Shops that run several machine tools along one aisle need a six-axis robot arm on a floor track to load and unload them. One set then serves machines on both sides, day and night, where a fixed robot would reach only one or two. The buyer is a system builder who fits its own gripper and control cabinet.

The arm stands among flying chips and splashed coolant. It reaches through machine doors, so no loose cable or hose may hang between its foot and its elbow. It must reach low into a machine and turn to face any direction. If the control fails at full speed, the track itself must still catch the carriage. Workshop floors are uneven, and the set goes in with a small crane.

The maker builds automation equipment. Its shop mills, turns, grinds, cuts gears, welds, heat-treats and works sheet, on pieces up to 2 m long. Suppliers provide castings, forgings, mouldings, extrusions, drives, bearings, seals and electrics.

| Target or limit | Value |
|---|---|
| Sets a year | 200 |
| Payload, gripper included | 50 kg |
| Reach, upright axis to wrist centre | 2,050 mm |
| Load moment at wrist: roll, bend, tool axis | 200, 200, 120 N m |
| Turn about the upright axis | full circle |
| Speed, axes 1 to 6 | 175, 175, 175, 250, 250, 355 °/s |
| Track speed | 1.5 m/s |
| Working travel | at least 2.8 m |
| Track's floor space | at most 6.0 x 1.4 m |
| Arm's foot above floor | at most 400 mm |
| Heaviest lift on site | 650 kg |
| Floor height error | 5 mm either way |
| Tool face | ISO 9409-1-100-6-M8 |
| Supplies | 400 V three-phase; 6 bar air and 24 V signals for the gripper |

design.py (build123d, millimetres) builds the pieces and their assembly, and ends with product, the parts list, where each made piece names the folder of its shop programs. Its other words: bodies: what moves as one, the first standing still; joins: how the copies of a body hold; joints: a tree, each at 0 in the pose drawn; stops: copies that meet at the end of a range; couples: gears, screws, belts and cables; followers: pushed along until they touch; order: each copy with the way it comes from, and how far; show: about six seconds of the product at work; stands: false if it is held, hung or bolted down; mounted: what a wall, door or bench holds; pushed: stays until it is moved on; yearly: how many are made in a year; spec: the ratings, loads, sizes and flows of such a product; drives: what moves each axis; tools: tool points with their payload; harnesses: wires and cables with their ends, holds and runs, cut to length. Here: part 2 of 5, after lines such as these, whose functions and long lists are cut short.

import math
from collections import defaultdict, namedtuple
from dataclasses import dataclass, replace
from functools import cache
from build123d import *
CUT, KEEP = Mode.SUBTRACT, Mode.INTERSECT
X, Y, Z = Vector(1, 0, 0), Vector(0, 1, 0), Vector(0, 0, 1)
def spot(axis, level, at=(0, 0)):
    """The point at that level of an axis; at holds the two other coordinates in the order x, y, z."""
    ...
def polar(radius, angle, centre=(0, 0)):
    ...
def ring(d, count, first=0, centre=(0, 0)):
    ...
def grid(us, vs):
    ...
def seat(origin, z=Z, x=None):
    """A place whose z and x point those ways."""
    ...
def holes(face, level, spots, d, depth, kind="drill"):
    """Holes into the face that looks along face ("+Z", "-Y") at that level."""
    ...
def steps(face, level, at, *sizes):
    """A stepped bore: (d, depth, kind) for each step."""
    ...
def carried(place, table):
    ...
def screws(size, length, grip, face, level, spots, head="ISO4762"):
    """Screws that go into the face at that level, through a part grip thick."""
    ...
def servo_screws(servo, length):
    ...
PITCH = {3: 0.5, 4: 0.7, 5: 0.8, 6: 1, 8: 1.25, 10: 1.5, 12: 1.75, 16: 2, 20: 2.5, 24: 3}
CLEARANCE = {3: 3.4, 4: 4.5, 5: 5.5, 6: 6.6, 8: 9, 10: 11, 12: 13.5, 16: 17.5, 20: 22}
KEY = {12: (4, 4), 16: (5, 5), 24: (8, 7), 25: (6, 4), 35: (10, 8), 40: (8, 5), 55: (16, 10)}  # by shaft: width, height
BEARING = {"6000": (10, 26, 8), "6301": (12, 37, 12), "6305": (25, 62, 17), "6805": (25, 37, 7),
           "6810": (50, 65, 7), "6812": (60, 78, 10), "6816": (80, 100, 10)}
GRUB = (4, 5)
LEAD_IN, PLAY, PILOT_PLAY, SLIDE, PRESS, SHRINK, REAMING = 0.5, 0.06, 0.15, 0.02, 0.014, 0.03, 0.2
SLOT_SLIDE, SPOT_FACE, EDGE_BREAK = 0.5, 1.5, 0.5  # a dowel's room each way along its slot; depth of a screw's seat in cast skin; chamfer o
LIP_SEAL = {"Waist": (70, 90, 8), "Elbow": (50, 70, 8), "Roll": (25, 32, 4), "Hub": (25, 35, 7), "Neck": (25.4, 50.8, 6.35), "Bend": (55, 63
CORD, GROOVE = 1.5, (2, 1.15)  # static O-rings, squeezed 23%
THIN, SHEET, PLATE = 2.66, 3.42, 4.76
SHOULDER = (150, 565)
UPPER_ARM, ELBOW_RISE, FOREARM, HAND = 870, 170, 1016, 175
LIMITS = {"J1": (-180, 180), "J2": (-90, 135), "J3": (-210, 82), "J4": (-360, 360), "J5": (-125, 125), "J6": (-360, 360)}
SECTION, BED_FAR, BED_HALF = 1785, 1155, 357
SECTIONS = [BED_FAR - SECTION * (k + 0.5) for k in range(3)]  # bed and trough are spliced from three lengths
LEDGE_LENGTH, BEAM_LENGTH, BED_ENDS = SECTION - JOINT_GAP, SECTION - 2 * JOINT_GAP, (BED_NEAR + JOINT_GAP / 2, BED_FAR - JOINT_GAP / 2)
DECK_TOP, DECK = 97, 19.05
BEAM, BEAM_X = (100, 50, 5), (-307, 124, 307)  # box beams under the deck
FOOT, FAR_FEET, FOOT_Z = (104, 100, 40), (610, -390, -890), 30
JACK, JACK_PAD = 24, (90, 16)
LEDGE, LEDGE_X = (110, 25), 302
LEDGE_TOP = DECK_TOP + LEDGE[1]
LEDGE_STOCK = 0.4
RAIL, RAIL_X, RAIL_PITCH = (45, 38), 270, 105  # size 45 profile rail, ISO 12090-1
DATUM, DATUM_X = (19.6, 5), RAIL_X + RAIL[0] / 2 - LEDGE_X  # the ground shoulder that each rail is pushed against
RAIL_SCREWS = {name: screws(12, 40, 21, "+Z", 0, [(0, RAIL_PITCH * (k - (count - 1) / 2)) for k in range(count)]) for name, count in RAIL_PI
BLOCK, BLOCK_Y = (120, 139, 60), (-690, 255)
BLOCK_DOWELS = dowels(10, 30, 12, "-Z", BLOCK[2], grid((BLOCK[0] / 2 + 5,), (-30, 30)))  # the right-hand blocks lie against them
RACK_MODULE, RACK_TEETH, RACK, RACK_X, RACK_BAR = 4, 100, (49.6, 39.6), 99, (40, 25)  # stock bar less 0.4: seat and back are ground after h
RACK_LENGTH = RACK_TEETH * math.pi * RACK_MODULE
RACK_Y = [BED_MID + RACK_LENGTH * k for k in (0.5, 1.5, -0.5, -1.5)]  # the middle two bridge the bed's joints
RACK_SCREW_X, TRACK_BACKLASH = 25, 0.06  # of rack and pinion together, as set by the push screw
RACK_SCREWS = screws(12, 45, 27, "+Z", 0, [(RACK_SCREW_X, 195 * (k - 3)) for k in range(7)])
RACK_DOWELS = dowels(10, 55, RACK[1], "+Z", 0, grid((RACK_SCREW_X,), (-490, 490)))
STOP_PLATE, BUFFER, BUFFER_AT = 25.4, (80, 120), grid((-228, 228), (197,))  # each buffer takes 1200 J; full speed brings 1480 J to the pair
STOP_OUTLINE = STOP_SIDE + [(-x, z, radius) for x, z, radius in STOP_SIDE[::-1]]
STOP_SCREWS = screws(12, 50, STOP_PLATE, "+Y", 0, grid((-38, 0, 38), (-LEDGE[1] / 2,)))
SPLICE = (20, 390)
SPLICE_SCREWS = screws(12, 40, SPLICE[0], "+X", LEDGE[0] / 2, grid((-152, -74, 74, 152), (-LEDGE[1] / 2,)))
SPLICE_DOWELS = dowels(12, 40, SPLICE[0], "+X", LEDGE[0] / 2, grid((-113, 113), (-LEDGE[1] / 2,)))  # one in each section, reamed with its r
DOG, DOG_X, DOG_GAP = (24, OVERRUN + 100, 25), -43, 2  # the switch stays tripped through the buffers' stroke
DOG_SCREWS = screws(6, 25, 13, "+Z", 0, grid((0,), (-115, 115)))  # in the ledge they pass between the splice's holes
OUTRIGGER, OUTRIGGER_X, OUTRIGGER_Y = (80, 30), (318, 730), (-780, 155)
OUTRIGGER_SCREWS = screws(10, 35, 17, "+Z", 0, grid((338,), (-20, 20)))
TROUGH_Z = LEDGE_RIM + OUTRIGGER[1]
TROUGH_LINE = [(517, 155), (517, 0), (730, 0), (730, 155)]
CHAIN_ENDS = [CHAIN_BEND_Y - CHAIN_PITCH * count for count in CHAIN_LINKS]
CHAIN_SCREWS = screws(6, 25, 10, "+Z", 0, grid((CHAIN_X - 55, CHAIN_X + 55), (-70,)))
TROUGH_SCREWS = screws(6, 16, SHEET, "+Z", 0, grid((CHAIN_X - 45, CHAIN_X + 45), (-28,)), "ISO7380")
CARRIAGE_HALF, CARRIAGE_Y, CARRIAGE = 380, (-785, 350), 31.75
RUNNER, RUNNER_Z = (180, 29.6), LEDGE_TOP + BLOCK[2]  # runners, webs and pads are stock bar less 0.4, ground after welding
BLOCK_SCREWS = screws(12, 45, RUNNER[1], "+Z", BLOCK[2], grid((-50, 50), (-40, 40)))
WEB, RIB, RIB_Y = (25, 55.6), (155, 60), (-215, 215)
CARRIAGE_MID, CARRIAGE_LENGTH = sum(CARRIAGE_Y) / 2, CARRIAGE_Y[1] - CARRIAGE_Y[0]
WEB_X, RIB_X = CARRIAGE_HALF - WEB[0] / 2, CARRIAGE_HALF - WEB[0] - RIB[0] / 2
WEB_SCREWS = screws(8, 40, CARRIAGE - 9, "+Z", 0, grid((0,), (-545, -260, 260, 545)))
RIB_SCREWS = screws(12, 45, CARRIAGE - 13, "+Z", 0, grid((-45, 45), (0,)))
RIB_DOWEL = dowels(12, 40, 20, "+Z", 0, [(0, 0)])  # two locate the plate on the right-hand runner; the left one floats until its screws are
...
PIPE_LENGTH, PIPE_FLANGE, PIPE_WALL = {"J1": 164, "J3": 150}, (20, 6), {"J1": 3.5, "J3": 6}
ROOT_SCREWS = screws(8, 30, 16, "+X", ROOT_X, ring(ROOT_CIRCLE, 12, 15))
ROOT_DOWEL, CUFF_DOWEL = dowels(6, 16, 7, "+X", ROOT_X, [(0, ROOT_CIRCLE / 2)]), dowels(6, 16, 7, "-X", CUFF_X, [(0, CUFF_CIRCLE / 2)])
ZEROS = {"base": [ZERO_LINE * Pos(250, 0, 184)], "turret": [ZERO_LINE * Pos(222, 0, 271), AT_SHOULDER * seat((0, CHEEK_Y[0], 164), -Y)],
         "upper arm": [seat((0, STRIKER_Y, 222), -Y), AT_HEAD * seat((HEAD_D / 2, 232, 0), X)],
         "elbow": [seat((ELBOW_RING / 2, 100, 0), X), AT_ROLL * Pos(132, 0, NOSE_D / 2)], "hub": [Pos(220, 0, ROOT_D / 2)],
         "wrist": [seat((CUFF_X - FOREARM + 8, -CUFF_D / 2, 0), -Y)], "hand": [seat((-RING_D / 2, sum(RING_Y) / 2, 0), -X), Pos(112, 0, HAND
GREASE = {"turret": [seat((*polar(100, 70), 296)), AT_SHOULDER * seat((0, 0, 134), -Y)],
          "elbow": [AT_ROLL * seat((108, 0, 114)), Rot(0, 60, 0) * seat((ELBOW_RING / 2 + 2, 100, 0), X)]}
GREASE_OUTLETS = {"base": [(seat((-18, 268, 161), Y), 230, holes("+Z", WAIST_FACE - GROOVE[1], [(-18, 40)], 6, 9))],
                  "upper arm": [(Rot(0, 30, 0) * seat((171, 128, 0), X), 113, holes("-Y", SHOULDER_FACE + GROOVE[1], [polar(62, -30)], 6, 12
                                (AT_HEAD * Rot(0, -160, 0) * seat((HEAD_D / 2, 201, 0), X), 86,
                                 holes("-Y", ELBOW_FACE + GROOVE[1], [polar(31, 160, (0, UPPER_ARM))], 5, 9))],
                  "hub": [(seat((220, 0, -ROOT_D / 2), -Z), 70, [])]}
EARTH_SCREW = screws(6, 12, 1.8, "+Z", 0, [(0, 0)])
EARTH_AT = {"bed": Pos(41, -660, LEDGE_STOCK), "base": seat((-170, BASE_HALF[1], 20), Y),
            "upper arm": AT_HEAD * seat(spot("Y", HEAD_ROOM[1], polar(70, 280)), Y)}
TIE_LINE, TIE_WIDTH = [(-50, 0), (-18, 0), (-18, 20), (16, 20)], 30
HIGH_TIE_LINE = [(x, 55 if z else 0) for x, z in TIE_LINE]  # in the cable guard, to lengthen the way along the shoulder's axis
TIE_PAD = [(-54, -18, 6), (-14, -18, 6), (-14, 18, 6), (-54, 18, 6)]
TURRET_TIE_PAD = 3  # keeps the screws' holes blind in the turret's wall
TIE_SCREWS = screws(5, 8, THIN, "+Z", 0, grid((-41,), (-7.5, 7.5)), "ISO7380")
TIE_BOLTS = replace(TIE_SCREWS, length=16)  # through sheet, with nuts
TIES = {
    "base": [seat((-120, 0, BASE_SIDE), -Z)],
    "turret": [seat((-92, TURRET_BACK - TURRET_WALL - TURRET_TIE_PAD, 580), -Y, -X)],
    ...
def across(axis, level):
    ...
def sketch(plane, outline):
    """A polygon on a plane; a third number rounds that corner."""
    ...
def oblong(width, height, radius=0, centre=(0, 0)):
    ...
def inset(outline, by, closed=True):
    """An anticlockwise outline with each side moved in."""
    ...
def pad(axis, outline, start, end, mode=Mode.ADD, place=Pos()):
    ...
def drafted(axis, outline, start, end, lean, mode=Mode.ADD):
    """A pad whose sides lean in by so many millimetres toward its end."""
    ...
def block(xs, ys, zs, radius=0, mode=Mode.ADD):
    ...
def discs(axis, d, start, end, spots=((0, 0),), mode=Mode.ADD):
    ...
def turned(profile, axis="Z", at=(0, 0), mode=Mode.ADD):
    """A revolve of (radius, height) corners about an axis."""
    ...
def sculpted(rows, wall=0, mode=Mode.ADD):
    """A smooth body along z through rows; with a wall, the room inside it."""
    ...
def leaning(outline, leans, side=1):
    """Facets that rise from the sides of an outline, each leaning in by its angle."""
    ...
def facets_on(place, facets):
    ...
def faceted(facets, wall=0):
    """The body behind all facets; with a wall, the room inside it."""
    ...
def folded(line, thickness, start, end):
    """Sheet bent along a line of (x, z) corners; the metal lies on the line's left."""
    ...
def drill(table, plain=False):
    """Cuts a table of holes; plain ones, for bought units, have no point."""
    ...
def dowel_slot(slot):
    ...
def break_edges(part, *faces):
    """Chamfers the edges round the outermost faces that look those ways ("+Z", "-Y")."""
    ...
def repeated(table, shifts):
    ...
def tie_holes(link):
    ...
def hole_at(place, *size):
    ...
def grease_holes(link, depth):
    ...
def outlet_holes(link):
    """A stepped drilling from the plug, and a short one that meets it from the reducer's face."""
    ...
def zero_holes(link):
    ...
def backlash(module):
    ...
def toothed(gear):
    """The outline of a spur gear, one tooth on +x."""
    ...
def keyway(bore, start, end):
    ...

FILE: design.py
def feather(shaft, middle, length, mode=Mode.ADD, play=0):
    """A round-ended key, or its seat, on the +x side of a shaft."""
    width, height = KEY[shaft]
    with BuildSketch(Plane.YZ.offset((shaft - height) / 2), mode=Mode.PRIVATE) as outline:
        with Locations((0, middle)):
            SlotOverall(length, width - play, rotation=90)
    extrude(outline.sketch, height, mode=mode)


def grub_hole(gear):
    if not gear.grub:
        return []
    return holes("+Y", gear.hub / 2, [(0, gear.grub)], GRUB[0], (gear.hub - gear.bore) / 2 + 3 * PITCH[GRUB[0]], "tap")


def centres(one, other):
    return one.module * (one.teeth + other.teeth) / 2


def meshed(turn, line, driver, driven):
    """How far a gear is turned to mesh with a driver that is turned so far; line points from the driver to it."""
    return line + 180 + 180 / driven.teeth - (turn - line) * driver.teeth / driven.teeth


def stage_motor(joint):
    stage = STAGE[joint]
    return STAGE_AT[joint] * seat((*polar(centres(stage.wheel, MAIN_PINION), stage.line), STAGE_MOTOR), -Z, -X)


def wrist_motor(joint):
    return seat((CASE_X[0], *polar(centres(WRIST_WHEEL[joint][0], WRIST_PINION[joint]), WRIST_LINE[joint])), X)


def wheel_screws(joint):
    return screws(6, 20, 11, "+Z", 0, ring(STAGE[joint].circle, 6))


def pipe_screws(joint):
    return screws(6, 16, PIPE_FLANGE[1], "-Z", 0, ring(STAGE[joint].pipe + 24, 4, 45))


def sealed(face, level, d, depth=0):
    """The recess for an O-ring of bore d and, with a depth, the seat for a pilot under it."""
    floor = level + GROOVE[1] * (-1 if face[0] == "+" else 1)
    return steps(face, level, (0, 0), (d + 2 * GROOVE[0], GROOVE[1], "flat")) + steps(face, floor, (0, 0), (d, depth - GROOVE[1], "seat")) * bool(depth)


def stage_holes(joint, servo):
    """Gear room, bearing and seal seats, and the motor's seat of a first stage."""
    stage = STAGE[joint]
    _, outer, width = BEARING[stage.bearing]
    depth = width + STAGE_FLOAT
    room = (steps("-Z", 0, (0, 0), (REDUCER[joint].case[-1][0], STAGE_PILOT, "seat"))
            + steps("-Z", STAGE_PILOT, (0, 0), (stage.wheel.module * (stage.wheel.teeth + 4), STAGE_ROOM - STAGE_PILOT, "flat"))
            + steps("-Z", STAGE_ROOM, (0, 0), (outer + SLIDE, depth, "seat"))
            + steps("-Z", STAGE_ROOM + depth, (0, 0), (stage.seal, STAGE_SEAL[1] - STAGE_ROOM - depth, "seat"))
            + steps("-Z", STAGE_SEAL[1], (0, 0), (stage.pipe + 4, STAGE_MOTOR - STAGE_SEAL[1] + 1, "flat")))
    motor = sealed("-Z", 0, servo.pilot, 5) + servo_screws(servo, 30).tapped()
    return carried(STAGE_AT[joint], room) + carried(stage_motor(joint), motor)


def pinion_room(joint):
    add(Solid.make_cylinder(41, STAGE_MOTOR - STAGE_PILOT + 1).moved(stage_motor(joint)), mode=CUT)


# ---------------------------------------------------------------- pieces of the track

def make_deck():
    with BuildPart() as deck:
        pad("Z", oblong(2 * BED_HALF, LEDGE_LENGTH), 0, DECK)
        break_edges(deck, "+Z", "-Z")
    return deck.part


def make_bed_beam():
    width, height, wall = BEAM
    with BuildPart() as beam:
        pad("Y", oblong(width, height, 2 * wall), -BEAM_LENGTH / 2, BEAM_LENGTH / 2)
        pad("Y", oblong(width - 2 * wall, height - 2 * wall, wall), -BEAM_LENGTH / 2, BEAM_LENGTH / 2, CUT)
        break_edges(beam, "+Y", "-Y")
    return beam.part


FOOT_HOLES = holes("+Z", FOOT[2], [(0, 0)], JACK, FOOT[2] + 2 * PITCH[JACK], "tap")


def make_foot():
    with BuildPart() as foot:
        pad("Z", oblong(*FOOT[:2]), 0, FOOT[2])
        drill(FOOT_HOLES)
    return foot.part


def section_under(y):
    return int((BED_FAR - y) // SECTION)


def ledge_holes(side):
    table = repeated(RAIL_SCREWS["Short rail"].tapped(), [(side * (RAIL_X - LEDGE_X), 0, 0)])
    table += repeated(carried(Rot(0, 0, 90 - 90 * side), SPLICE_SCREWS.tapped() + SPLICE_DOWELS.reamed()), [(0, -SECTION / 2, 0), (0, SECTION / 2, 0)])
    table = [hole for hole in table if abs(hole.at.Y) < SECTION / 2]
    table += [hole for turn in (0, 180) for hole in STOP_SCREWS.on(Rot(0, 0, turn) * Pos(0, LEDGE_LENGTH / 2)).tapped()]
    if side > 0:
        return table + repeated(OUTRIGGER_SCREWS.tapped(), [(-LEDGE_X, y, LEDGE_STOCK) for y in OUTRIGGER_Y]) + EARTH_SCREW.on(EARTH_AT["bed"]).tapped()
    return table + repeated(DOG_SCREWS.tapped(), [(DOG_X, y - SECTIONS[section_under(y)], LEDGE_STOCK) for y in DOG_Y])


def ledge(side):
    with BuildPart() as bar:
        pad("Z", oblong(LEDGE[0], LEDGE_LENGTH), -LEDGE[1], LEDGE_STOCK)
        block(sorted((-side * LEDGE[0], side * DATUM_X)), (-SECTION, SECTION), (0, LEDGE_STOCK), mode=CUT)
        drill(ledge_holes(side))
    return bar.part


def make_left_ledge():
    return ledge(-1)


def make_right_ledge():
    return ledge(1)


def make_datum_strip():
    with BuildPart() as strip:
        block((0, DATUM[0]), (-BEAM_LENGTH / 2, BEAM_LENGTH / 2), (0, DATUM[1]))
    return strip.part


SPLICE_BAR_HOLES = SPLICE_SCREWS.clear() + SPLICE_DOWELS.mating(through=True)


def make_splice_bar():
    with BuildPart() as bar:
        pad("Z", oblong(*SPLICE, 0, ((LEDGE[0] + SPLICE[0]) / 2, 0)), -LEDGE[1], 0)
        drill(SPLICE_BAR_HOLES)
    return bar.part


def rack_bar_holes(section):
    table = repeated(RACK_SCREWS.tapped() + RACK_DOWELS.reamed(), [(-RACK_SCREW_X, y - SECTIONS[section], 0) for y in RACK_Y])
    return [hole for hole in table if abs(hole.at.Y) < SECTION / 2]


def make_rack_bar(section):
    with BuildPart() as bar:
        pad("Z", oblong(RACK_BAR[0], BEAM_LENGTH), -RACK_BAR[1], 0)
        drill(rack_bar_holes(section))
    return bar.part


RACK_HOLES = RACK_SCREWS.clear(RACK[1] - RACK_SCREWS.grip) + RACK_DOWELS.mating(through=True)
RACK_CUT = round(RACK_LENGTH - 0.4, 1)


def make_rack():
    """The pitch line lies on x = 0, and the teeth face -x."""
    pitch, slope = math.pi * RACK_MODULE, math.tan(math.radians(20))
    half = pitch / 4 + backlash(RACK_MODULE) / 2
    gap = [(x, way * (half - x * slope)) for x, way in ((-RACK_MODULE, -1), (1.25 * RACK_MODULE, -1), (1.25 * RACK_MODULE, 1), (-RACK_MODULE, 1))]
    with BuildPart() as rack:
        with BuildSketch():
            with Locations((RACK[0] / 2 - RACK_MODULE, 0)):
                Rectangle(RACK[0], RACK_CUT)
            with GridLocations(0, pitch, 1, RACK_TEETH + 1):
                Polygon(*gap, align=None, mode=CUT)
        extrude(amount=RACK[1])
        drill(RACK_HOLES)
    return rack.part


END_STOP_HOLES = (repeated(STOP_SCREWS.clear(), [(x, 0, LEDGE_TOP) for x in (-LEDGE_X, LEDGE_X)])
                  + holes("-Y", 0, BUFFER_AT, 12, STOP_PLATE + 4, "tap"))


def make_end_stop():
    with BuildPart() as stop:
        pad("Y", STOP_OUTLINE, 0, STOP_PLATE)
        drill(END_STOP_HOLES)
    return stop.part


TRIP_DOG_HOLES = DOG_SCREWS.clear(DOG[2] - DOG_SCREWS.grip)


def make_trip_dog():
    with BuildPart() as dog:
        pad("Z", oblong(*DOG[:2]), 0, DOG[2])
        break_edges(dog, "+Z", "-Z")
        drill(TRIP_DOG_HOLES)
    return dog.part


OUTRIGGER_HOLES = OUTRIGGER_SCREWS.clear(OUTRIGGER[1] - OUTRIGGER_SCREWS.grip) + repeated(TROUGH_SCREWS.tapped(), [(0, 0, OUTRIGGER[1])])


def make_outrigger():
    with BuildPart() as bar:
        block(OUTRIGGER_X, (-OUTRIGGER[0] / 2, OUTRIGGER[0] / 2), (0, OUTRIGGER[1]))
        break_edges(bar, "+Z", "-Z")
        drill(OUTRIGGER_HOLES)
    return bar.part


TROUGH_AT = [Pos(0, y, TROUGH_Z) for y in SECTIONS]
TROUGH_HOLES = (repeated(TROUGH_SCREWS.clear(), [(0, y, 0) for y in OUTRIGGER_Y]) + TIE_BOLTS.on(TIES["trough"][0]).within(TROUGH_AT[1]).passed(SHEET)
                + CHAIN_SCREWS.on(Pos(0, CHAIN_ENDS[0], TROUGH_Z + SHEET)).within(TROUGH_AT[1]).passed(SHEET))


def make_trough():
    with BuildPart() as trough:
        folded(TROUGH_LINE, SHEET, -LEDGE_LENGTH / 2, LEDGE_LENGTH / 2)
        break_edges(trough, "+Z", "+Y", "-Y")
        drill(TROUGH_HOLES)
    return trough.part


RUNNER_HOLES = (repeated(BLOCK_SCREWS.clear() + BLOCK_DOWELS.reamed(), [(RAIL_X, y - CARRIAGE_MID, -BLOCK[2]) for y in BLOCK_Y])
                + SWITCH_SCREWS.on(Pos(SWITCH_AT)).within(Pos(0, CARRIAGE_MID, RUNNER_Z) * Rot(0, 0, 180)).tapped())


def make_runner():
    with BuildPart() as runner:
        pad("Z", oblong(RUNNER[0], CARRIAGE_LENGTH, 0, (CARRIAGE_HALF - RUNNER[0] / 2, 0)), 0, RUNNER[1])
        break_edges(runner, "+Z", "-Z")
        drill(RUNNER_HOLES)
    return runner.part


def make_runner_web():
    with BuildPart() as web:
        pad("Z", oblong(WEB[0], CARRIAGE_LENGTH), -WEB[1], 0)
        break_edges(web, "+Y", "-Y")
        drill(WEB_SCREWS.tapped())
    return web.part


def make_runner_rib():
    with BuildPart() as rib:
        pad("Z", oblong(*RIB), -WEB[1], 0)
        drill(RIB_SCREWS.tapped() + RIB_DOWEL.reamed())
    return rib.part


WEB_AT, RIB_AT = grid((-WEB_X, WEB_X), (CARRIAGE_MID,)), grid((-RIB_X, RIB_X), [CARRIAGE_MID + y for y in RIB_Y])
MANIFOLD_PLACE = Pos(*MANIFOLD_AT[:2], MANIFOLD_AT[2] - CARRIAGE)
CARRIAGE_HOLES = (repeated(WEB_SCREWS.clear(CARRIAGE - WEB_SCREWS.grip), [(*at, -CARRIAGE) for at in WEB_AT])
                  + repeated(RIB_SCREWS.clear(CARRIAGE - RIB_SCREWS.grip), [(*at, -CARRIAGE) for at in RIB_AT])
                  + repeated(RIB_DOWEL.mating(), [(*at, -CARRIAGE) for at in RIB_AT if at[0] > 0])
                  + repeated(DRIVE_SCREWS.tapped() + DRIVE_DOWELS.reamed(), [DRIVE_AT]) + repeated(PUMP_SCREWS.tapped(), [PUMP_AT]) + RAMP_SCREWS.tapped()
                  + holes("-Z", -CARRIAGE, [BRUSH_SPOT], 8, 13, "tap") + repeated(PUSH_BLOCK_SCREWS.tapped(), [PUSH_BLOCK_AT])
                  + MANIFOLD_SCREWS.on(MANIFOLD_PLACE).tapped() + tie_holes("carriage"))


def make_carriage_plate():
    with BuildPart() as plate:
        block((-CARRIAGE_HALF, CARRIAGE_HALF), CARRIAGE_Y, (-CARRIAGE, 0), 6)
        break_edges(plate, "+Z", "-Z")
        discs("Z", 170, -CARRIAGE, 0, [DRIVE_AT], CUT)  # the pinion passes through
        drill(CARRIAGE_HOLES)
    return plate.part


def base_pad_holes(hand):
    screw, dowel, (x, y) = BASE_SCREWS.spots[-1], BASE_DOWELS.reamed()[0], PAD_AT[-1]
    table = holes("+Z", PAD[2], [(screw.Y - x, hand * (screw.X - y))], BASE_SCREWS.size, PAD[2] + 5, "tap")
    return table + holes("+Z", PAD[2], [(dowel.at.Y - x, -dowel.at.X - y)], dowel.d, round(dowel.depth - THIN), "ream") * (hand > 0)


def make_base_pad(hand):
    with BuildPart() as base_pad:
        pad("Z", oblong(*PAD[:2]), 0, PAD[2])
        break_edges(base_pad, "+Z")
        drill(base_pad_holes(hand))
    return base_pad.part


DRIVE_SLOTS = [((at.X, at.Y), width) for table, width in ((DRIVE_SCREWS, CLEARANCE[DRIVE_SCREWS.size]), (DRIVE_DOWELS, DRIVE_DOWELS.size + SLIDE)) for at in table.spots]
DRIVE_PLATE_HOLES = (steps("+Z", DRIVE_PLATE[2], (0, 0), (GEARBOX_NECK, DRIVE_PLATE[2] + 0.5, "seat"))
                     + repeated(GEARBOX_SCREWS.tapped(DRIVE_PLATE[2]), [(0, 0, DRIVE_PLATE[2])]))


def make_drive_plate():
    with BuildPart() as plate:
        pad("Z", oblong(*DRIVE_PLATE[:2], 8), 0, DRIVE_PLATE[2])
        with BuildSketch():
            for at, width in DRIVE_SLOTS:
                with Locations(at):
                    SlotCenterToCenter(2 * DRIVE_SLIDE, width)
        extrude(amount=DRIVE_PLATE[2], mode=CUT)
        drill(DRIVE_PLATE_HOLES)
    return plate.part


PUSH_BLOCK_HOLES = PUSH_BLOCK_SCREWS.clear() + PUSH_SCREW.tapped()


def make_push_block():
    with BuildPart() as push_block:
        pad("Z", oblong(*PUSH_BLOCK[:2]), 0, PUSH_BLOCK[2])
        drill(PUSH_BLOCK_HOLES)
    return push_block.part


def end_cap(size, screw):
    """Draws a gear against the shoulder of its shaft."""
    with BuildPart() as cap:
        discs("Z", size[0], 0, size[1])
        drill(screw.clear())
    return cap.part


def make_pinion_cap():
    return end_cap(PINION_CAP, PINION_SCREW)


def make_large_shaft_cap():
    return end_cap(SHAFT_CAP["Large"], SHAFT_SCREW["Large"])


def make_small_shaft_cap():
    return end_cap(SHAFT_CAP["Small"], SHAFT_SCREW["Small"])


def make_duct_ramp():
    with BuildPart() as ramp:
        folded(RAMP_LINE, PLATE, *DUCT_Y)
        break_edges(ramp, "+Z", "+Y", "-Y")
        drill(RAMP_SCREWS.clear())
    return ramp.part


DUCT_TRAY_HOLES = repeated(CHAIN_SCREWS.passed(PLATE), [(0, CHAIN_ENDS[1], TRAY_Z + PLATE)]) + TIE_BOLTS.on(TIES["tray"][0]).passed(PLATE)


def make_duct_tray():
    with BuildPart() as tray:
        folded(TRAY_LINE, PLATE, DUCT_Y[1], TRAY_END)
        drill(DUCT_TRAY_HOLES)
    return tray.part


def make_duct_front():
    with BuildPart() as cheek:
        pad("Y", FRONT_CHEEK, -PLATE, 0)
        break_edges(cheek, "+Y", "-Y")
    return cheek.part


def make_duct_back():
    with BuildPart() as cheek:
        pad("Y", REAR_CHEEK, 0, PLATE)
        break_edges(cheek, "+Y", "-Y")
    return cheek.part


def tie_bracket(line):
    with BuildPart() as bracket:
        folded(line, THIN, -TIE_WIDTH / 2, TIE_WIDTH / 2)
        drill(TIE_SCREWS.clear())
    return bracket.part


def make_tie_bracket():
    return tie_bracket(TIE_LINE)


def make_high_tie_bracket():
    return tie_bracket(HIGH_TIE_LINE)


# ---------------------------------------------------------------- pieces of the base and turret

BASE_OUTLINE = oblong(2 * BASE_HALF[0], 2 * BASE_HALF[1], 34)


@cache
def base_casting():
    with BuildPart() as base:
        drafted("Z", BASE_OUTLINE, 0, BASE_FOOT, 1.5)
        drafted("Z", BASE_PLAN, 0, BASE_SIDE + 8, 4)
        drafted("Z", BASE_CROWN, BASE_SIDE, BASE_DECK, 3)
        turned([(0, BASE_SIDE), (214, BASE_SIDE), (212, BASE_DECK), (194, BASE_TOP), (0, BASE_TOP)])
        frame = [(-190, 0), (190, 0), (187, 149), (141, 196), (-141, 196), (-187, 149)]
        pad("X", frame, PANEL_X, -250)
        loft([sketch(across("X", -250), [(-184, BASE_SIDE), (184, BASE_SIDE), *frame[3:5]]),
              sketch(across("X", -205), [(-170, BASE_SIDE), (170, BASE_SIDE), (140, 170), (-140, 170)])], ruled=True)
        drafted("Z", inset(BASE_PLAN, BASE_WALL), 0, BASE_SIDE, 4, CUT)
        turned([(0, BASE_SIDE - 4), (128, BASE_SIDE - 4), (132, BASE_SIDE), (0, BASE_SIDE)])  # seat of the carrier's screws
        pad("X", PANEL_WINDOW, PANEL_X, -240, CUT)
        discs("Z", EYE_BOSS[0], EYE_BOSS[1], BASE_SIDE + 4, EYE_AT)
        block((PANEL_X, -206), (-58, 58), (BASE_SIDE, POST_Z[0]))
        pad("Z", oblong(24, 32, 6), -32, 0, place=ZEROS["base"][0])
        pad("Z", oblong(30, 22, 10), -16, 0, place=GREASE_OUTLETS["base"][0][0])
    return base.part


EYE_HOLES = holes("+Z", EYE_SEAT[1] + 18, EYE_AT, EYE_SEAT[0], 18, "flat") + holes("+Z", EYE_SEAT[1], EYE_AT, *EYE, "tap")

BASE_HOLES = (steps("+Z", BASE_TOP, (0, 0), (REDUCER["J1"].carrier, BASE_TOP - WAIST_FACE, "seat"))
              + carried(PIPE_AT["J1"], sealed("-Z", 0, STAGE["J1"].pipe, 27) + pipe_screws("J1").tapped())
              + sealed("+Z", WAIST_FACE, FACE_RING["J1"]) + EARTH_SCREW.on(EARTH_AT["base"]).tapped() + FLOOR_SCREWS.tapped()
              + BASE_SCREWS.clear(2) + CARRIER_RING["J1"].clear() + PANEL_SCREWS.tapped() + SHELF_SCREWS.tapped(22) + tie_holes("base") + EYE_HOLES
              + BASE_DOWELS.mating() + POST_SCREWS.tapped() + outlet_holes("base") + zero_holes("base"))


def make_base():
    with BuildPart() as base:
        add(base_casting())
        drill(BASE_HOLES)
    return base.part


def make_base_floor():
    """Keeps chips and coolant out of the base from below."""
    with BuildPart() as floor:
        pad("Z", BASE_OUTLINE, -THIN, 0)
        drill(FLOOR_SCREWS.clear() + BASE_SCREWS.passed(THIN) + BASE_DOWELS.passed(THIN))
    return floor.part


def on_panel(at):
    return seat((PANEL_FACE, *at), -X)


def socket_screws(size):
    return screws(4, 8, 3.5, "+Z", 0, oblong(SOCKET_WIDTH.screws, SOCKET[size].screws))


EARTH_BAR_PLACE = seat((PANEL_FACE + PLATE, *EARTH_BAR_AT), X)
CONNECTOR_PLATE_HOLES = (PANEL_SCREWS.clear() + [hole for size, at, *_ in SOCKETS.values() for hole in socket_screws(size).on(on_panel(at)).tapped()]
                         + BATTERY_SCREWS.on(on_panel(BATTERY_AT)).tapped() + holes("-X", PANEL_FACE, [AIR_AT], AIR_THREAD + 0.2, PLATE + 1)
                         + carried(on_panel(BOARD_AT), holes("+Z", 0, BOARD_HOLES, 4.2, PLATE + 1)) + EARTH_BAR_SCREWS.on(EARTH_BAR_PLACE).tapped(PLATE))


def make_connector_plate():
    with BuildPart() as plate:
        pad("X", PANEL, PANEL_FACE, PANEL_FACE + PLATE)
        break_edges(plate, "+X", "-X")
        for size, at, *_ in SOCKETS.values():
            pad("X", oblong(SOCKET_WIDTH.cutout, SOCKET[size].cutout, 2, at), PANEL_FACE, PANEL_X, CUT)
        pad("X", oblong(BATTERY[0] + 1, BATTERY[0] + 1, 4, BATTERY_AT), PANEL_FACE, PANEL_X, CUT)
        drill(CONNECTOR_PLATE_HOLES)
    return plate.part


SHELF_HOLES = SHELF_SCREWS.clear() + repeated(VALVE_SCREWS.tapped(SHELF_T), [VALVE_AT])


def make_shelf():
    with BuildPart() as shelf:
        pad("Z", SHELF, BASE_DECK, BASE_DECK + SHELF_T)
        break_edges(shelf, "+Z", "-Z")
        drill(SHELF_HOLES)
    return shelf.part


@cache
def turret_casting():
    sides = facets_on(COVER_RIM, leaning(COVER_OUTLINE, TUB_LEANS, -1)) + [((0, TURRET_BACK, 0), Y), ((0, 0, TURRET_FLOOR - TURRET_WALL - 4), -Z)]
    mouth = inset(COVER_OUTLINE, COVER_FLANGE)
    (x0, x1), (y0, y1), (z0, z1) = DOME
    with BuildPart() as turret:
        add(faceted(sides + facets_on(COVER_RIM, [((0, 0, -1), Z)])))
        pad("Z", [(*corner, 12) for corner in COVER_OUTLINE], -16, 0, place=COVER_RIM)
        pad("Y", oblong(x1 - x0, z1 - z0, 14, ((x0 + x1) / 2, (z0 + z1) / 2)), y0, y1 - 4)
        pad("Y", GUARD_FOOT, y1 - 10, y1)
        pad("Z", oblong(HATCH[0] + 4, HATCH[1] + 4, 10), -8, 0, place=TURRET_HATCH)
        # The motor room and the cable way beside it
        add(faceted(sides[:-1] + [((0, 0, TURRET_FLOOR - TURRET_WALL), -Z)] + facets_on(COVER_RIM, [((0, 0, -5), Z)]), TURRET_WALL), mode=CUT)
        pad("Z", mouth, -15.5, 1, CUT, COVER_RIM)
        block((x0 + 30, x1 - 12), (y0 - 10, y1 - 14), (TURRET_FLOOR, z1 - TURRET_WALL), 10, CUT)
        pad("Y", DOME_WINDOW, y1 - 20, y1, CUT)
        pad("Z", oblong(HATCH[0] - 36, HATCH[1] - 36, 12), -20, 0, CUT, TURRET_HATCH)
        pad("Z", TIE_PAD, -2 * TURRET_TIE_PAD, 0, place=TIES["turret"][0])
        turned(TURRET_DISC)
        radius = CHEEK_D / 2
        turned([(0, SHOULDER_MOTOR_Y), (98, SHOULDER_MOTOR_Y), (102, CHEEK_Y[0]), (radius, CHEEK_Y[0], 6), (radius, CHEEK_Y[1]), (0, CHEEK_Y[1])], "Y", SHOULDER)
        pad("Y", [(70, CHEEK_FOOT[0][1]), *CHEEK_FOOT[1:4], (70, 480)], CHEEK_Y[0] - 6, TURRET_BACK)
        pad("Z", oblong(MAIN_SERVO.flange, MAIN_SERVO.flange, 16), 0, 42, place=stage_motor("J1"))
        pad("Y", [(120, 280), (BUMPER_AT[0] - 14, 272), (BUMPER_AT[0], 300), (BUMPER_AT[0], 354), (190, 354, 10)], TURRET_BACK - 4, BUMPER_AT[1] + BUMPER[0] / 2)
        x, y, z = REAR_BUMPER_AT
        block((x - 26, x + 26), (TURRET_BACK - 4, y + 26), (z - 22, z), 4)
        pad("X", [(TURRET_BACK - 4, z1 - 4), (y, z1 - 4), (y + 24, z - 20), (TURRET_BACK - 4, z - 20)], x - 8, x + 8)
        block((170, STOP_PIVOT[0] + STOP_LUG[0] / 2), (-STOP_LUG[0] / 2, STOP_LUG[0] / 2), (TURRET_Z, TURRET_Z + STOP_LUG[1]), 28)
        pad("Z", oblong(32, 76, 6, (-7, 0)), TURRET_Z - ZEROS["turret"][0].position.Z, 0, place=ZEROS["turret"][0])
        pad("Z", oblong(26, 22, 10), -14, 0, place=DISC_PLUG)
        for angle in CHEEK_RIBS:
            pad("Z", CHEEK_RIB, -9, 9, place=AT_SHOULDER * Rot(0, -angle, 0))
        pinion_room("J1")
    return turret.part


TURRET_TOOLING = holes("+Z", 273, [polar(211, angle) for angle in (40, 75, 110, 145)], 8, 27, "tap")  # also for optional stops
TURRET_HOLES = (stage_holes("J1", MAIN_SERVO) + TURRET_TOOLING + CASE_RING["J1"].tapped()
                + carried(AT_SHOULDER, steps("+Y", CHEEK_Y[1], (0, 0), (REDUCER["J2"].case[-1][0], 13, "seat")) + CASE_RING["J2"].tapped(CHEEK_Y[1] + 6))
                + carried(SHOULDER_MOTOR, sealed("-Z", 0, MAIN_SERVO.pilot, 28) + servo_screws(MAIN_SERVO, 30).tapped(30))
                + GUARD_SCREWS.tapped(18) + HATCH_SCREWS.on(TURRET_HATCH).tapped() + steps("-Z", TURRET_Z, STOP_PIVOT, (STOP_PIN[1], STOP_LUG[1] + 0.5, "seat"))
                + holes("+X", BUMPER_AT[0], [BUMPER_AT[1:]], 10, 20, "tap") + holes("+Z", REAR_BUMPER_AT[2], [REAR_BUMPER_AT], 10, 18, "tap") + grease_holes("turret", 18)
                + tie_holes("turret") + zero_holes("turret") + hole_at(DISC_PLUG, 12, 16, "tap") + holes("-Z", TURRET_Z, DISC_THREADS, 6, 23, "tap"))
TURRET_RIM_HOLES = COVER_SCREWS.on(COVER_RIM).tapped()


def make_turret():
    with BuildPart() as turret:
        add(turret_casting())
        drill(TURRET_HOLES + TURRET_RIM_HOLES)
    return turret.part


def hood(outline, flange, leans, facets=()):
    """A faceted cast cover on a flat screw flange."""
    sides = leaning(inset(outline, flange), leans) + list(facets)
    with BuildPart() as cover:
        add(faceted(sides + [((0, 0, 0), -Z)]))
        fillet([edge for edge in cover.edges() if edge.center().Z > 1], 4)
        drafted("Z", [(*corner, 12) for corner in outline], 0, COVER_LIP, 0.12)
        add(faceted(sides + [((0, 0, -COVER_WALL), -Z)], COVER_WALL), mode=CUT)
    return cover.part


@cache
def turret_cover_casting():
    return hood(COVER_OUTLINE, COVER_FLANGE, COVER_LEANS, facets_on(COVER_RIM.inverse(), COVER_FACETS))


def make_turret_cover():
    with BuildPart() as cover:
        add(turret_cover_casting())
        drill(COVER_SCREWS.clear(SPOT_FACE))
    return cover.part


def make_hatch():
    with BuildPart() as hatch:
        pad("Z", oblong(*HATCH, 8), 0, THIN)
        drill(HATCH_SCREWS.clear())
    return hatch.part


WAIST_STOP_HOLES = (steps("-Z", WAIST_STOP_Z[0], (0, 0), (STOP_PIN_HEAD[0] + 2, STOP_PIN_HEAD[1], "flat"))
                    + steps("-Z", WAIST_STOP_Z[0] + STOP_PIN_HEAD[1], (0, 0), (STOP_PIN[0], TURRET_Z - WAIST_STOP_Z[0] - STOP_PIN_HEAD[1], "seat"))
                    + WING_SCREWS.tapped())


def make_waist_stop():
    with BuildPart() as stop:
        pad("Z", WAIST_STOP, *WAIST_STOP_Z[:2])
        discs("Z", STOP_HUB, *WAIST_STOP_Z[1:])
        drill(WAIST_STOP_HOLES)
    return stop.part


def stop_pin_profile():
    (journal, spigot), (head, height), foot = STOP_PIN, STOP_PIN_HEAD, WAIST_STOP_Z[0]
    runs, fits, top = (journal - PLAY) / 2, (spigot - SLIDE) / 2, TURRET_Z + STOP_LUG[1] - 2
    return [(0, foot), (head / 2, foot), (head / 2, foot + height), (runs, foot + height), (runs, TURRET_Z), (fits, TURRET_Z), (fits, top - 1), (fits - 1, top), (0, top)]


def make_stop_pin():
    with BuildPart() as pin:
        turned(stop_pin_profile())
        drill(STOP_PIN_SCREW.clear())
    return pin.part


STOP_NUT_HOLES = holes("-Z", 0, [(0, 0)], STOP_PIN_SCREW.size, STOP_NUT[2] + 4, "tap")


def make_stop_nut():
    d, flats, height = STOP_NUT
    with BuildPart() as nut:
        discs("Z", d, 0, height)
        pad("Z", oblong(2 * d, flats), 0, height, KEEP)
        drill(STOP_NUT_HOLES)
    return nut.part


def make_stop_post():
    with BuildPart() as post:
        pad("Z", POST_FOOT, *POST_Z[:2])
        turned([(0, POST_Z[0]), *grid((POST / 2 + POST_ROOT + 1,), POST_Z[:2]), (POST / 2, POST_Z[1], POST_ROOT), (POST / 2, POST_Z[2]), (0, POST_Z[2])], at=(POST_X, 0))
        drill(POST_SCREWS.clear())
    return post.part


GUARD_BOSSES = [(at.X, at.Z) for at in GUARD_LID_SCREWS.spots]


@cache
def cable_guard_casting():
    back, rim, _ = GUARD_Y
    foot = DOME[1][1]
    with BuildPart() as guard:
        drafted("Y", GUARD, rim, back, 1.5)
        pad("Y", GUARD_DUCT, foot, back + 2)
        pad("Y", GUARD_FOOT, foot, foot + GUARD_SCREWS.grip)
        discs("Y", GUARD_COLLAR[0], GUARD_COLLAR[1], back + 2, [SHOULDER])
        pad("X", GUARD_LUG, *GUARD_LUG_X)
        discs("X", GUARD_EYE[0], *GUARD_LUG_X, [GUARD_EYE[1:]], CUT)
        drafted("Y", inset(GUARD, GUARD_WALL), rim, back + GUARD_WALL, 1.5, CUT)
        discs("Y", 17, back + 2, rim, GUARD_BOSSES)
        pad("Z", TIE_PAD, -8, 0, place=TIES["guard"][0])
        pad("Y", inset(GUARD_DUCT, GUARD_WALL), foot, back - 4, CUT)
        pad("Y", oblong(86, 56, 14, (-107, 352)), back - 6, back + GUARD_WALL + 1, CUT)
        discs("Y", HUB_BOSS[2], GUARD_COLLAR[1], back + GUARD_WALL + 1, [SHOULDER], CUT)
    return guard.part


CABLE_GUARD_HOLES = (holes("-Y", DOME[1][1], [(at.X, at.Z) for at in GUARD_SCREWS.spots], CLEARANCE[8], GUARD_SCREWS.grip + 1)
                     + GUARD_LID_SCREWS.tapped() + tie_holes("guard"))


def make_cable_guard():
    with BuildPart() as guard:
        add(cable_guard_casting())
        drill(CABLE_GUARD_HOLES)
    return guard.part


@cache
def guard_lid_casting():
    _, rim, crown = GUARD_Y
    with BuildPart() as lid:
        skin = loft([sketch(across("Y", y), inset(GUARD, lean)) for y, lean in ((rim, 0), (crown - 15, 1), (crown, 17))], ruled=True)
        loft([sketch(across("Y", y), inset(GUARD, lean)) for y, lean in ((rim, GUARD_WALL), (crown - 18, 7), (crown - GUARD_WALL, 20))], ruled=True, mode=CUT)
        discs("Y", 17, rim, crown, GUARD_BOSSES)
        add(skin, mode=KEEP)
    return lid.part


GUARD_LID_HOLES = GUARD_LID_SCREWS.clear(GUARD_Y[2] - GUARD_Y[1] - GUARD_LID_SCREWS.grip)


def make_guard_lid():
    with BuildPart() as lid:
        add(guard_lid_casting())
        drill(GUARD_LID_HOLES)
    return lid.part


def pipe_profile(joint):
    outer, length = (STAGE[joint].pipe - PLAY) / 2, PIPE_LENGTH[joint]
    inner, rim, back = STAGE[joint].pipe / 2 - PIPE_WALL[joint], STAGE[joint].pipe / 2 + PIPE_FLANGE[0], -PIPE_FLANGE[1]
    return [(inner + 2, back), (rim, back), (rim, 0), (outer, 0), (outer, length - 2), (outer - 1, length),
            (inner + 1, length), (inner, length - 1), (inner, back + 2)]


def cable_pipe(joint):
    """Keeps the harness out of the grease on its way through a hollow reducer."""
    with BuildPart() as pipe:
        turned(pipe_profile(joint))
        drill(pipe_screws(joint).clear())
    return pipe.part


def make_waist_pipe():
    return cable_pipe("J1")


def make_elbow_pipe():
    return cable_pipe("J3")


# ---------------------------------------------------------------- gears
# The spur gears' flanks want honing after hardening; with no gear hone or grinder they stay as hobbed

def gear_profile(gear):
    """The turned blank: rim, hub on one or both sides, and a bore with lead-ins."""
    tip, hub, bore, (start, end), edge = gear.module * (gear.teeth / 2 + 1), gear.hub / 2, gear.bore / 2, gear.face, LEAD_IN
    back = min(hub, 8) if gear is CROSS_GEAR else hub  # bears on an inner ring only
    below = [(back - edge, 0), (back, edge), (back, start)] if start else []
    above = [(hub, end), (hub, gear.length - edge), (hub - edge, gear.length)] if end < gear.length else []
    mouth, floor = gear.recess or (0, gear.length)
    sunk = [(mouth / 2, gear.length), (mouth / 2, floor)] if mouth else []
    return [(bore + edge, 0), *below, (tip, start), (tip, end), *above, *sunk, (bore + edge, floor), (bore, floor - edge), (bore, edge)]


def cut_teeth(gear):
    with BuildSketch(Plane.XY.offset(gear.face[0]), mode=Mode.PRIVATE) as rim:
        Circle(gear.module * (gear.teeth / 2 + 2))
    extrude(rim.sketch - toothed(gear), gear.face[1] - gear.face[0], dir=Z, mode=CUT)


def keyed_gear(gear):
    with BuildPart() as wheel:
        turned(gear_profile(gear))
        cut_teeth(gear)
        keyway(gear.bore, 0, gear.length)
        drill(grub_hole(gear))
    return wheel.part


def make_track_pinion():
    return keyed_gear(TRACK_PINION)


def make_main_pinion():
    return keyed_gear(MAIN_PINION)


def make_roll_pinion():
    return keyed_gear(WRIST_PINION["J4"])


def make_bend_pinion():
    return keyed_gear(WRIST_PINION["J5"])


def make_turn_pinion():
    return keyed_gear(WRIST_PINION["J6"])


def make_roll_wheel():
    return keyed_gear(WRIST_WHEEL["J4"][0])


def make_bend_wheel():
    return keyed_gear(WRIST_WHEEL["J5"][0])


def make_turn_wheel():
    return keyed_gear(WRIST_WHEEL["J6"][0])


def make_cross_gear():
    return keyed_gear(CROSS_GEAR)


IDLER_PROFILE = [(11.5, 0), *gear_profile(IDLER)[1:-1], (IDLER.bore / 2, 1), (11.5, 1)]


def make_idler_gear():
    with BuildPart() as idler:
        turned(IDLER_PROFILE)
        cut_teeth(IDLER)
    return idler.part


def centre_gear_profile(joint):
    gear, pilot = STAGE[joint].wheel, STAGE[joint].pilot / 2
    tip, hub, bore, top, shoulder = gear.module * (gear.teeth / 2 + 1), gear.hub / 2, gear.bore / 2, gear.face[1], STAGE_ROOM - STAGE_WHEEL
    return [(pilot + LEAD_IN, 0), (tip, 0), (tip, top), (hub + 2.5, top), (hub + 2.5, shoulder), (hub, shoulder), (hub, gear.length - LEAD_IN),
            (hub - LEAD_IN, gear.length), (bore, gear.length), (bore, 4), (pilot, 4), (pilot, LEAD_IN)]


def centre_gear_holes(joint):
    return wheel_screws(joint).clear(STAGE[joint].wheel.face[1] - wheel_screws(joint).grip)


def centre_gear(joint):
    with BuildPart() as wheel:
        turned(centre_gear_profile(joint))
        cut_teeth(STAGE[joint].wheel)
        drill(centre_gear_holes(joint))
    return wheel.part


def make_waist_gear():
    return centre_gear("J1")


def make_elbow_gear():
    return centre_gear("J3")


# ---------------------------------------------------------------- pieces of the upper arm and elbow

@cache
def upper_arm_casting():
    boss, boss_end, boss_bore = HUB_BOSS
    with BuildPart() as arm:
        turned(HUB_HEEL, "Y", (0, HEEL_RISE))
        pad("X", HEEL_SIDE, -200, 200, Mode.INTERSECT)
        sculpted(HUB_ROWS)
        turned(HUB_PLATE, "Y")
        turned(HUB_DISH, "Y", mode=CUT)
        sculpted(ARM_ROWS)
        turned([(0, 140), (boss / 2 + 4, 140), (boss / 2, boss_end, 4), (0, boss_end)], "Y")
        block((-54, 54), (140, boss_end - 3), (0, 135), 12)
        turned([(0, HEAD_Y), (HEAD_D / 2, HEAD_Y, 4), (HEAD_D / 2, ARM_PAD_Y - 3, 4), (0, ARM_PAD_Y - 3)], "Y", (0, UPPER_ARM))
        pad("Z", HEAD_LID, -16, 0, place=HEAD_LID_AT)
        pad("Z", oblong(HATCH[0] + 4, HATCH[1] + 4, 10), -12, 0, place=ARM_HATCH)
        pad("X", [(STRIKER_Y, 190, 4), (96, 190), (130, 330), (STRIKER_Y, 310, 8)], -26, 26)  # striker for the shoulder's stops
        for angle in HUB_RIBS:
            pad("Z", HUB_RIB, -7, 7, place=Rot(0, -angle, 0))
        pad("Z", oblong(24, 24, 11), -12, 0, place=GREASE_OUTLETS["upper arm"][0][0])
        discs("Y", RIB_BOSS[0], *RIB_BOSS[1:], RIB_BOSSES)
        for at in ARM_LUGS:
            pad("Y", oblong(*ARM_LUG[:2], 5, at), ARM_LUG[2], ARM_PAD_Y)
        for limit, way in zip(LIMITS["J3"], (-1, 1)):
            face = ELBOW_STOP[0] / 2 + ELBOW_BUMPER[1]
            pad("Y", oblong(ELBOW_LUG[0], ELBOW_STOP[2] + 2, 3, (way * (face + ELBOW_LUG[0] / 2), ELBOW_STOP[2] / 2)), *ELBOW_LUG[1:],
                place=AT_HEAD * Rot(0, limit + way * ELBOW_OVERRUN, 0) * ELBOW_STOP_AT)
        # The cable way from the boss to the head
        sculpted([(142, 146, *ARM_ROWS[0][2:]), (270, 132, *ARM_ROWS[1][2:]), *ARM_ROWS[2:-1], (752, *ARM_ROWS[-2][1:])], ARM_WALL, CUT)
        sculpted([(187, 88, 194, 131, 20), *HUB_ROWS[4:6]], ARM_WALL + 2, CUT)
        discs("Y", boss_bore, 140, boss_end, mode=CUT)
        block((-42, 42), (146, boss_end - 14), (0, 160), 12, CUT)
        block((-24, 24), (128, 170), (-24, 200), 20, CUT)
        discs("Y", HUB_SKIRT[0], 40, HUB_SKIRT[1], mode=CUT)
        pad("Z", oblong(HATCH[0] - 36, HATCH[1] - 36, 12), -30, 0, CUT, ARM_HATCH)
        pad("Y", oblong(84, 130, 16, (0, UPPER_ARM - 105)), HEAD_ROOM[1] + 4, ARM_PAD_Y, CUT)
        pad("Y", oblong(84, 72, 16, (0, UPPER_ARM - 134)), HEAD_ROOM[1] - 10, ARM_PAD_Y, CUT)
        for at, height in zip(TIES["upper arm"], (12, 16)):
            pad("Z", TIE_PAD, -height, 0, place=at)
    return arm.part


ARM_TOOLING = (holes("+Y", 119, grid((-38, 38), (250,)), 8, 22, "tap")  # also for the user's cable clamps
               + holes("+Y", 171, grid((-31, 31), (730,)), 8, 16, "tap"))
ARM_SPARES = [hole._replace(at=hole.at + hole.way * 0.65 * hole.depth, way=-hole.way) for hole in ARM_TOOLING]
UPPER_ARM_HOLES = (steps("-Y", HUB_SKIRT[1], (0, 0), (REDUCER["J2"].carrier, SHOULDER_FACE - HUB_SKIRT[1], "seat")) + CARRIER_RING["J2"].clear(4)
                   + steps("-Y", HEAD_Y, (0, UPPER_ARM), (REDUCER["J3"].case[0][0] + 6, ELBOW_FACE - 3 - HEAD_Y, "flat"))
                   + steps("-Y", ELBOW_FACE - 3, (0, UPPER_ARM), (REDUCER["J3"].carrier, 3, "seat"))
                   + steps("+Y", ARM_PAD_Y, (0, UPPER_ARM), (HEAD_ROOM[0], ARM_PAD_Y - HEAD_ROOM[1], "flat"))
                   + carried(PIPE_AT["J3"], sealed("-Z", 0, STAGE["J3"].pipe, 25) + pipe_screws("J3").tapped())
                   + carried(AT_HEAD, sealed("-Y", ELBOW_FACE, FACE_RING["J3"])) + EARTH_SCREW.on(EARTH_AT["upper arm"]).tapped()
                   + CARRIER_RING["J3"].on(AT_HEAD).clear() + HATCH_SCREWS.on(ARM_HATCH).tapped(15) + HEAD_LID_SCREWS.on(HEAD_LID_AT).tapped()
                   + sealed("-Y", SHOULDER_FACE, FACE_RING["J2"]) + holes("+Y", ARM_PAD_Y, ARM_LUGS, 8, 8, "tap") + holes("+Y", RIB_BOSS[2], RIB_BOSSES, 8, 14, "tap")
                   + tie_holes("upper arm") + ARM_TOOLING + outlet_holes("upper arm") + zero_holes("upper arm") + ZERO_PLATE_SCREWS.on(ZERO_PLATE_AT).tapped())


def make_upper_arm():
    with BuildPart() as arm:
        add(upper_arm_casting())
        drill(UPPER_ARM_HOLES)
    return arm.part


def make_zero_plate():
    """Its notch stands over the turret's zero hole when the arm is upright."""
    with BuildPart() as plate:
        pad("Z", oblong(*ZERO_PLATE, 2), 0, THIN)
        pad("Z", [(-3, -ZERO_PLATE[1] / 2), (3, -ZERO_PLATE[1] / 2), (0, -1)], 0, THIN, CUT)
        drill(ZERO_PLATE_SCREWS.clear())
    return plate.part


@cache
def arm_lid_casting():
    with BuildPart() as lid:
        drafted("Z", HEAD_LID, 0, COVER_LIP, 0.2)
        drafted("Z", inset(HEAD_LID, 17), COVER_LIP, HEAD_LID_HEIGHT, 8)
        fillet(lid.edges().group_by(Axis.Z)[-1], 4)
        drafted("Z", inset(HEAD_LID, 21), 0, HEAD_LID_HEIGHT - COVER_WALL, 8, CUT)
    return lid.part


def make_arm_lid():
    with BuildPart() as lid:
        add(arm_lid_casting())
        drill(HEAD_LID_SCREWS.clear(SPOT_FACE))
    return lid.part

@cache
def elbow_housing_casting():
    inner, motor_at = ELBOW_HALF - ELBOW_WALL, stage_motor("J3").position
    with BuildPart() as room:
        pad("Y", inset(ELBOW_SIDE, ELBOW_WALL), -inner, inner)
        split(bisect_by=Plane(HOOD_RIM).offset(-16), keep=Keep.BOTTOM)
        split(bisect_by=Plane.YZ.offset(ELBOW_FRONT[0] + 4), keep=Keep.BOTTOM)
        pad("Z", inset(HOOD_OUTLINE, HOOD_FLANGE + 2), -17, 1, place=HOOD_RIM)
        turned([(0, motor_at.Y + 4), (92, motor_at.Y + 4), (127, 86), (127, ELBOW_SEAT), (0, ELBOW_SEAT)], "Y", mode=CUT)
        pad("Z", oblong(ELBOW_SERVO.flange, ELBOW_SERVO.flange, 16), 0, STAGE_MOTOR, CUT, stage_motor("J3"))
        pad("X", CASE, ELBOW_FRONT[0], ELBOW_FRONT[1], CUT, AT_ROLL)
        pad("Z", TIE_PAD, -10, 0, CUT, TIES["elbow"][0])
        pad("Y", inset(BULGE, 17), BULGE_Y, -inner + 1)
        pad("Z", OUTLET_WINDOW, -70, 1, place=OUTLET)
        pad("Z", OUTLET_WINDOW, -45, 1, place=FRONT_LID_AT)
        for x, z in sorted(SIDE_BOSSES)[:2]:  # two ribs feed the side bosses from the front wall
            pad("Y", oblong(ELBOW_FRONT[1] - x + 24, 24, 11, ((ELBOW_FRONT[1] + x) / 2, z)), -ELBOW_HALF, 6 - inner, CUT)
    with BuildPart() as blend:
        loft([across("X", x) * Pos(0, ELBOW_RISE - drop) * Face(Wire.make_circle(radius)) for x, radius, drop in NOSE_BLEND])
        block((0, NOSE_X), (-ELBOW_HALF, ELBOW_HALF), (0, 2 * ELBOW_RISE), mode=KEEP)
    with BuildPart() as elbow:
        pad("Y", ELBOW_SIDE, -ELBOW_HALF, ELBOW_HALF)
        fillet([edge for edge in elbow.edges() if abs(edge.center().Y) > inner], 5)
        split(bisect_by=Plane(HOOD_RIM), keep=Keep.BOTTOM)
        discs("X", NOSE_D, ELBOW_FRONT[1], NOSE_X, [(0, ELBOW_RISE)])
        add(blend.part)
        for at in GREASE["elbow"]:
            pad("Z", oblong(16, 16, 7), -14, 0, place=at)
        turned([(0, 72), (ELBOW_RING / 2, 72, 8), (ELBOW_RING / 2, ELBOW_SEAT), (0, ELBOW_SEAT)], "Y")
        for at in NOSE_HUMPS:
            turned(NOSE_HUMP, "X", at)
        discs("Y", 24, -ELBOW_HALF - 5, -inner, SIDE_BOSSES)
        pad("Z", oblong(OUTLET_PLATE[0] + 4, OUTLET_PLATE[1] + 4, 7), -24, 0, place=FRONT_LID_AT)
        discs("Y", 100, inner, ELBOW_SEAT, [(motor_at.X, motor_at.Z)])
        pad("Y", BULGE, BULGE_Y, -inner)
        pad("Z", oblong(ELBOW_STOP[0], ELBOW_HALF + 2, 4, (0, ELBOW_HALF / 2 + 1)), -42, 0, place=ELBOW_STOP_AT)
        pad("Z", oblong(OUTLET_PLATE[0] + 16, OUTLET_PLATE[1] + 8, 8), -58, 0, place=OUTLET)
        add(room.part, mode=CUT)
        pinion_room("J3")
    return elbow.part


ELBOW_TOOLING = holes("+Y", ELBOW_HALF, grid((-250, -215), (-60, 10)), 8, ELBOW_WALL + 3, "tap")  # also for the user's equipment
ELBOW_HOUSING_HOLES = (stage_holes("J3", ELBOW_SERVO) + ELBOW_TOOLING + CASE_RING["J3"].tapped() + BULGE_SCREWS.tapped() + ELBOW_STOP_SCREWS.on(ELBOW_STOP_AT).tapped()
                       + carried(AT_ROLL, steps("+X", NOSE_X, (0, 0), (REDUCER["J4"].case[-1][0], 17, "seat"))
                                 + steps("+X", NOSE_X - 17, (0, 0), (148, 30, "flat")) + steps("+X", NOSE_X - 47, (0, 0), (68, 23, "flat"))
                                 + CASE_RING["J4"].tapped() + CASE_SCREWS.tapped() + CASE_DOWELS.reamed())
                       + holes("+X", ELBOW_FRONT[1], grid((-55, 55), (288,)), 8, 10, "tap") + holes("-Y", -ELBOW_HALF - 5, SIDE_BOSSES, 8, 12, "tap")  # for the user's equipment
                       + ELBOW_STOP_DOWELS.on(ELBOW_STOP_AT).reamed() + zero_holes("elbow") + OUTLET_SCREWS.on(FRONT_LID_AT).tapped()
                       + grease_holes("elbow", 52) + HOOD_SCREWS.on(HOOD_RIM).tapped() + OUTLET_SCREWS.on(OUTLET).tapped() + tie_holes("elbow"))


def make_elbow_housing():
    with BuildPart() as elbow:
        add(elbow_housing_casting())
        drill(ELBOW_HOUSING_HOLES)
    return elbow.part


@cache
def elbow_cover_casting():
    return hood(HOOD_OUTLINE, HOOD_FLANGE, HOOD_LEANS, [((0, 0, HOOD_HEIGHT), Z)])


def make_elbow_cover():
    with BuildPart() as cover:
        add(elbow_cover_casting())
        drill(HOOD_SCREWS.clear(SPOT_FACE))
    return cover.part


ELBOW_BUMPERS = [seat(spot("X", way * ELBOW_STOP[0] / 2, ELBOW_BUMPER_AT), X * way) for way in (-1, 1)]
ELBOW_STOP_HOLES = (ELBOW_STOP_SCREWS.clear(ELBOW_STOP[2] - ELBOW_STOP_SCREWS.grip) + ELBOW_STOP_DOWELS.mating()[1:]
                    + [hole for at in ELBOW_BUMPERS for hole in hole_at(at, 8, 18, "tap")])
ELBOW_STOP_SLOT = ELBOW_STOP_DOWELS.slotted()  # it runs along the bar, so that both dowels take a blow on the buffers


def make_elbow_stop():
    with BuildPart() as stop:
        pad("Z", oblong(*ELBOW_STOP[:2], 0, (0, ELBOW_STOP[1] / 2)), 0, ELBOW_STOP[2])
        drill(ELBOW_STOP_HOLES)
        dowel_slot(ELBOW_STOP_SLOT)
    return stop.part


def make_elbow_lid():
    with BuildPart() as lid:
        pad("Y", BULGE, BULGE_Y - THIN, BULGE_Y)
        break_edges(lid, "+Y", "-Y")
        drill(BULGE_SCREWS.clear())
    return lid.part


OUTLET_PLATE_HOLES = OUTLET_SCREWS.clear() + holes("+Z", THIN, OUTLET_AT, AIR_THREAD + 0.2, THIN + 1)


def make_outlet_plate():
    with BuildPart() as plate:
        pad("Z", oblong(*OUTLET_PLATE, 5), 0, THIN)
        drill(OUTLET_PLATE_HOLES)
    return plate.part


def make_front_lid():
    """Shuts the hand hole behind the outlets."""
    with BuildPart() as lid:
        pad("Z", oblong(*OUTLET_PLATE, 5), 0, THIN)
        drill(OUTLET_SCREWS.clear())
    return lid.part


GEAR_CASE_HOLES = (steps("+X", CASE_X[1], (0, 0), (70, CASE_X[1] - CASE_X[0] - CASE_WALL, "flat")) + CASE_SCREWS.clear() + CASE_DOWELS.mating()[1:]
                   + steps("+X", CASE_X[0] + CASE_WALL, (0, 0), (SHAFT_CAP["Small"][0] + 4, 4.5, "flat"))
                   + [hole for joint in WRIST_LINE for hole in carried(wrist_motor(joint), [
                       *steps("+Z", CASE_X[1] - CASE_X[0], (0, 0), (56, CASE_X[1] - CASE_X[0] - 3, "flat")),
                       *sealed("-Z", 0, WRIST_SERVO.pilot, 4.5), *servo_screws(WRIST_SERVO, 20).tapped(CASE_WALL)])])
GEAR_CASE_SLOT = CASE_DOWELS.slotted()


def make_gear_case():
    """Carries the three wrist motors and shuts their gears in."""
    with BuildPart() as case:
        pad("X", CASE, *CASE_X)
        drill(GEAR_CASE_HOLES)
        dowel_slot(GEAR_CASE_SLOT)
    return case.part


# ---------------------------------------------------------------- pieces of the forearm and wrist

ROOT_BEARING_X = ROOT_X - 5
ROOT_SEAT, ROOT_FLOAT = BEARING["6805"][1] + SLIDE, 1.5  # the rear bearing floats so far each way; stack and heat ask 0.5
HUB_SEAL_X = (ROOT_BEARING_X - ROOT_FLOAT - LIP_SEAL["Hub"][2], ROOT_BEARING_X - ROOT_FLOAT)  # keeps the grease of J4 out of the forearm
HUB_SEAL_D, HUB_BORE = LIP_SEAL["Hub"][1], 32
FOREARM_HUB_PROFILE = [
    (REDUCER["J4"].carrier / 2 + LEAD_IN, ROLL_FACE - 3), (ROOT_D / 2 - 1, ROLL_FACE - 3), (ROOT_D / 2, ROLL_FACE - 2), (ROOT_D / 2, ROOT_X - 1),
    (ROOT_D / 2 - 1, ROOT_X), ((ROOT_PILOT - PLAY) / 2, ROOT_X), ((ROOT_PILOT - PLAY) / 2, ROOT_X + 3), (ROOT_PILOT / 2 - 1, ROOT_X + 4),
    (19, ROOT_X + 4), (ROOT_SEAT / 2, ROOT_X + 3.5), (ROOT_SEAT / 2, HUB_SEAL_X[1]), (HUB_SEAL_D / 2 + LEAD_IN, HUB_SEAL_X[1]),
    (HUB_SEAL_D / 2, HUB_SEAL_X[1] - LEAD_IN), (HUB_SEAL_D / 2, HUB_SEAL_X[0]), (HUB_BORE / 2, HUB_SEAL_X[0]),
    (HUB_BORE / 2, ROLL_FACE + GROOVE[1]), (FACE_RING["J4"] / 2 + GROOVE[0], ROLL_FACE + GROOVE[1]), (FACE_RING["J4"] / 2 + GROOVE[0], ROLL_FACE),
    (REDUCER["J4"].carrier / 2, ROLL_FACE), (REDUCER["J4"].carrier / 2, ROLL_FACE - 3 + LEAD_IN)]
FOREARM_HUB_HOLES = carried(ALONG_FOREARM.inverse(), CARRIER_RING["J4"].clear(ROOT_X + 4 - ROLL_FACE - CARRIER_RING["J4"].grip) + ROOT_SCREWS.tapped()
                            + ROOT_DOWEL.reamed() + zero_holes("hub") + outlet_holes("hub"))


def make_forearm_hub():
    with BuildPart() as hub:
        turned(FOREARM_HUB_PROFILE)
        drill(FOREARM_HUB_HOLES)
    return hub.part


@cache
def forearm_casting():
    with BuildPart() as forearm:
        turned([(0, ROOT_X), *FOREARM_SKIN, (0, CUFF_X)], "X")
        for x in FOREARM_PADS:
            drafted("Z", oblong(FOREARM_PAD[0] + 6, FOREARM_PAD[1] + 6, 9, (x, 0)), 45, FOREARM_PAD[2], 3)
        for turn in range(0, 360, 90):
            pad("Y", FOREARM_RIB, -5, 5, place=Rot(turn, 0, 0))
        turned([(0, CUFF_X), *FOREARM_CORE, (0, ROOT_X)], "X", mode=CUT)
    return forearm.part
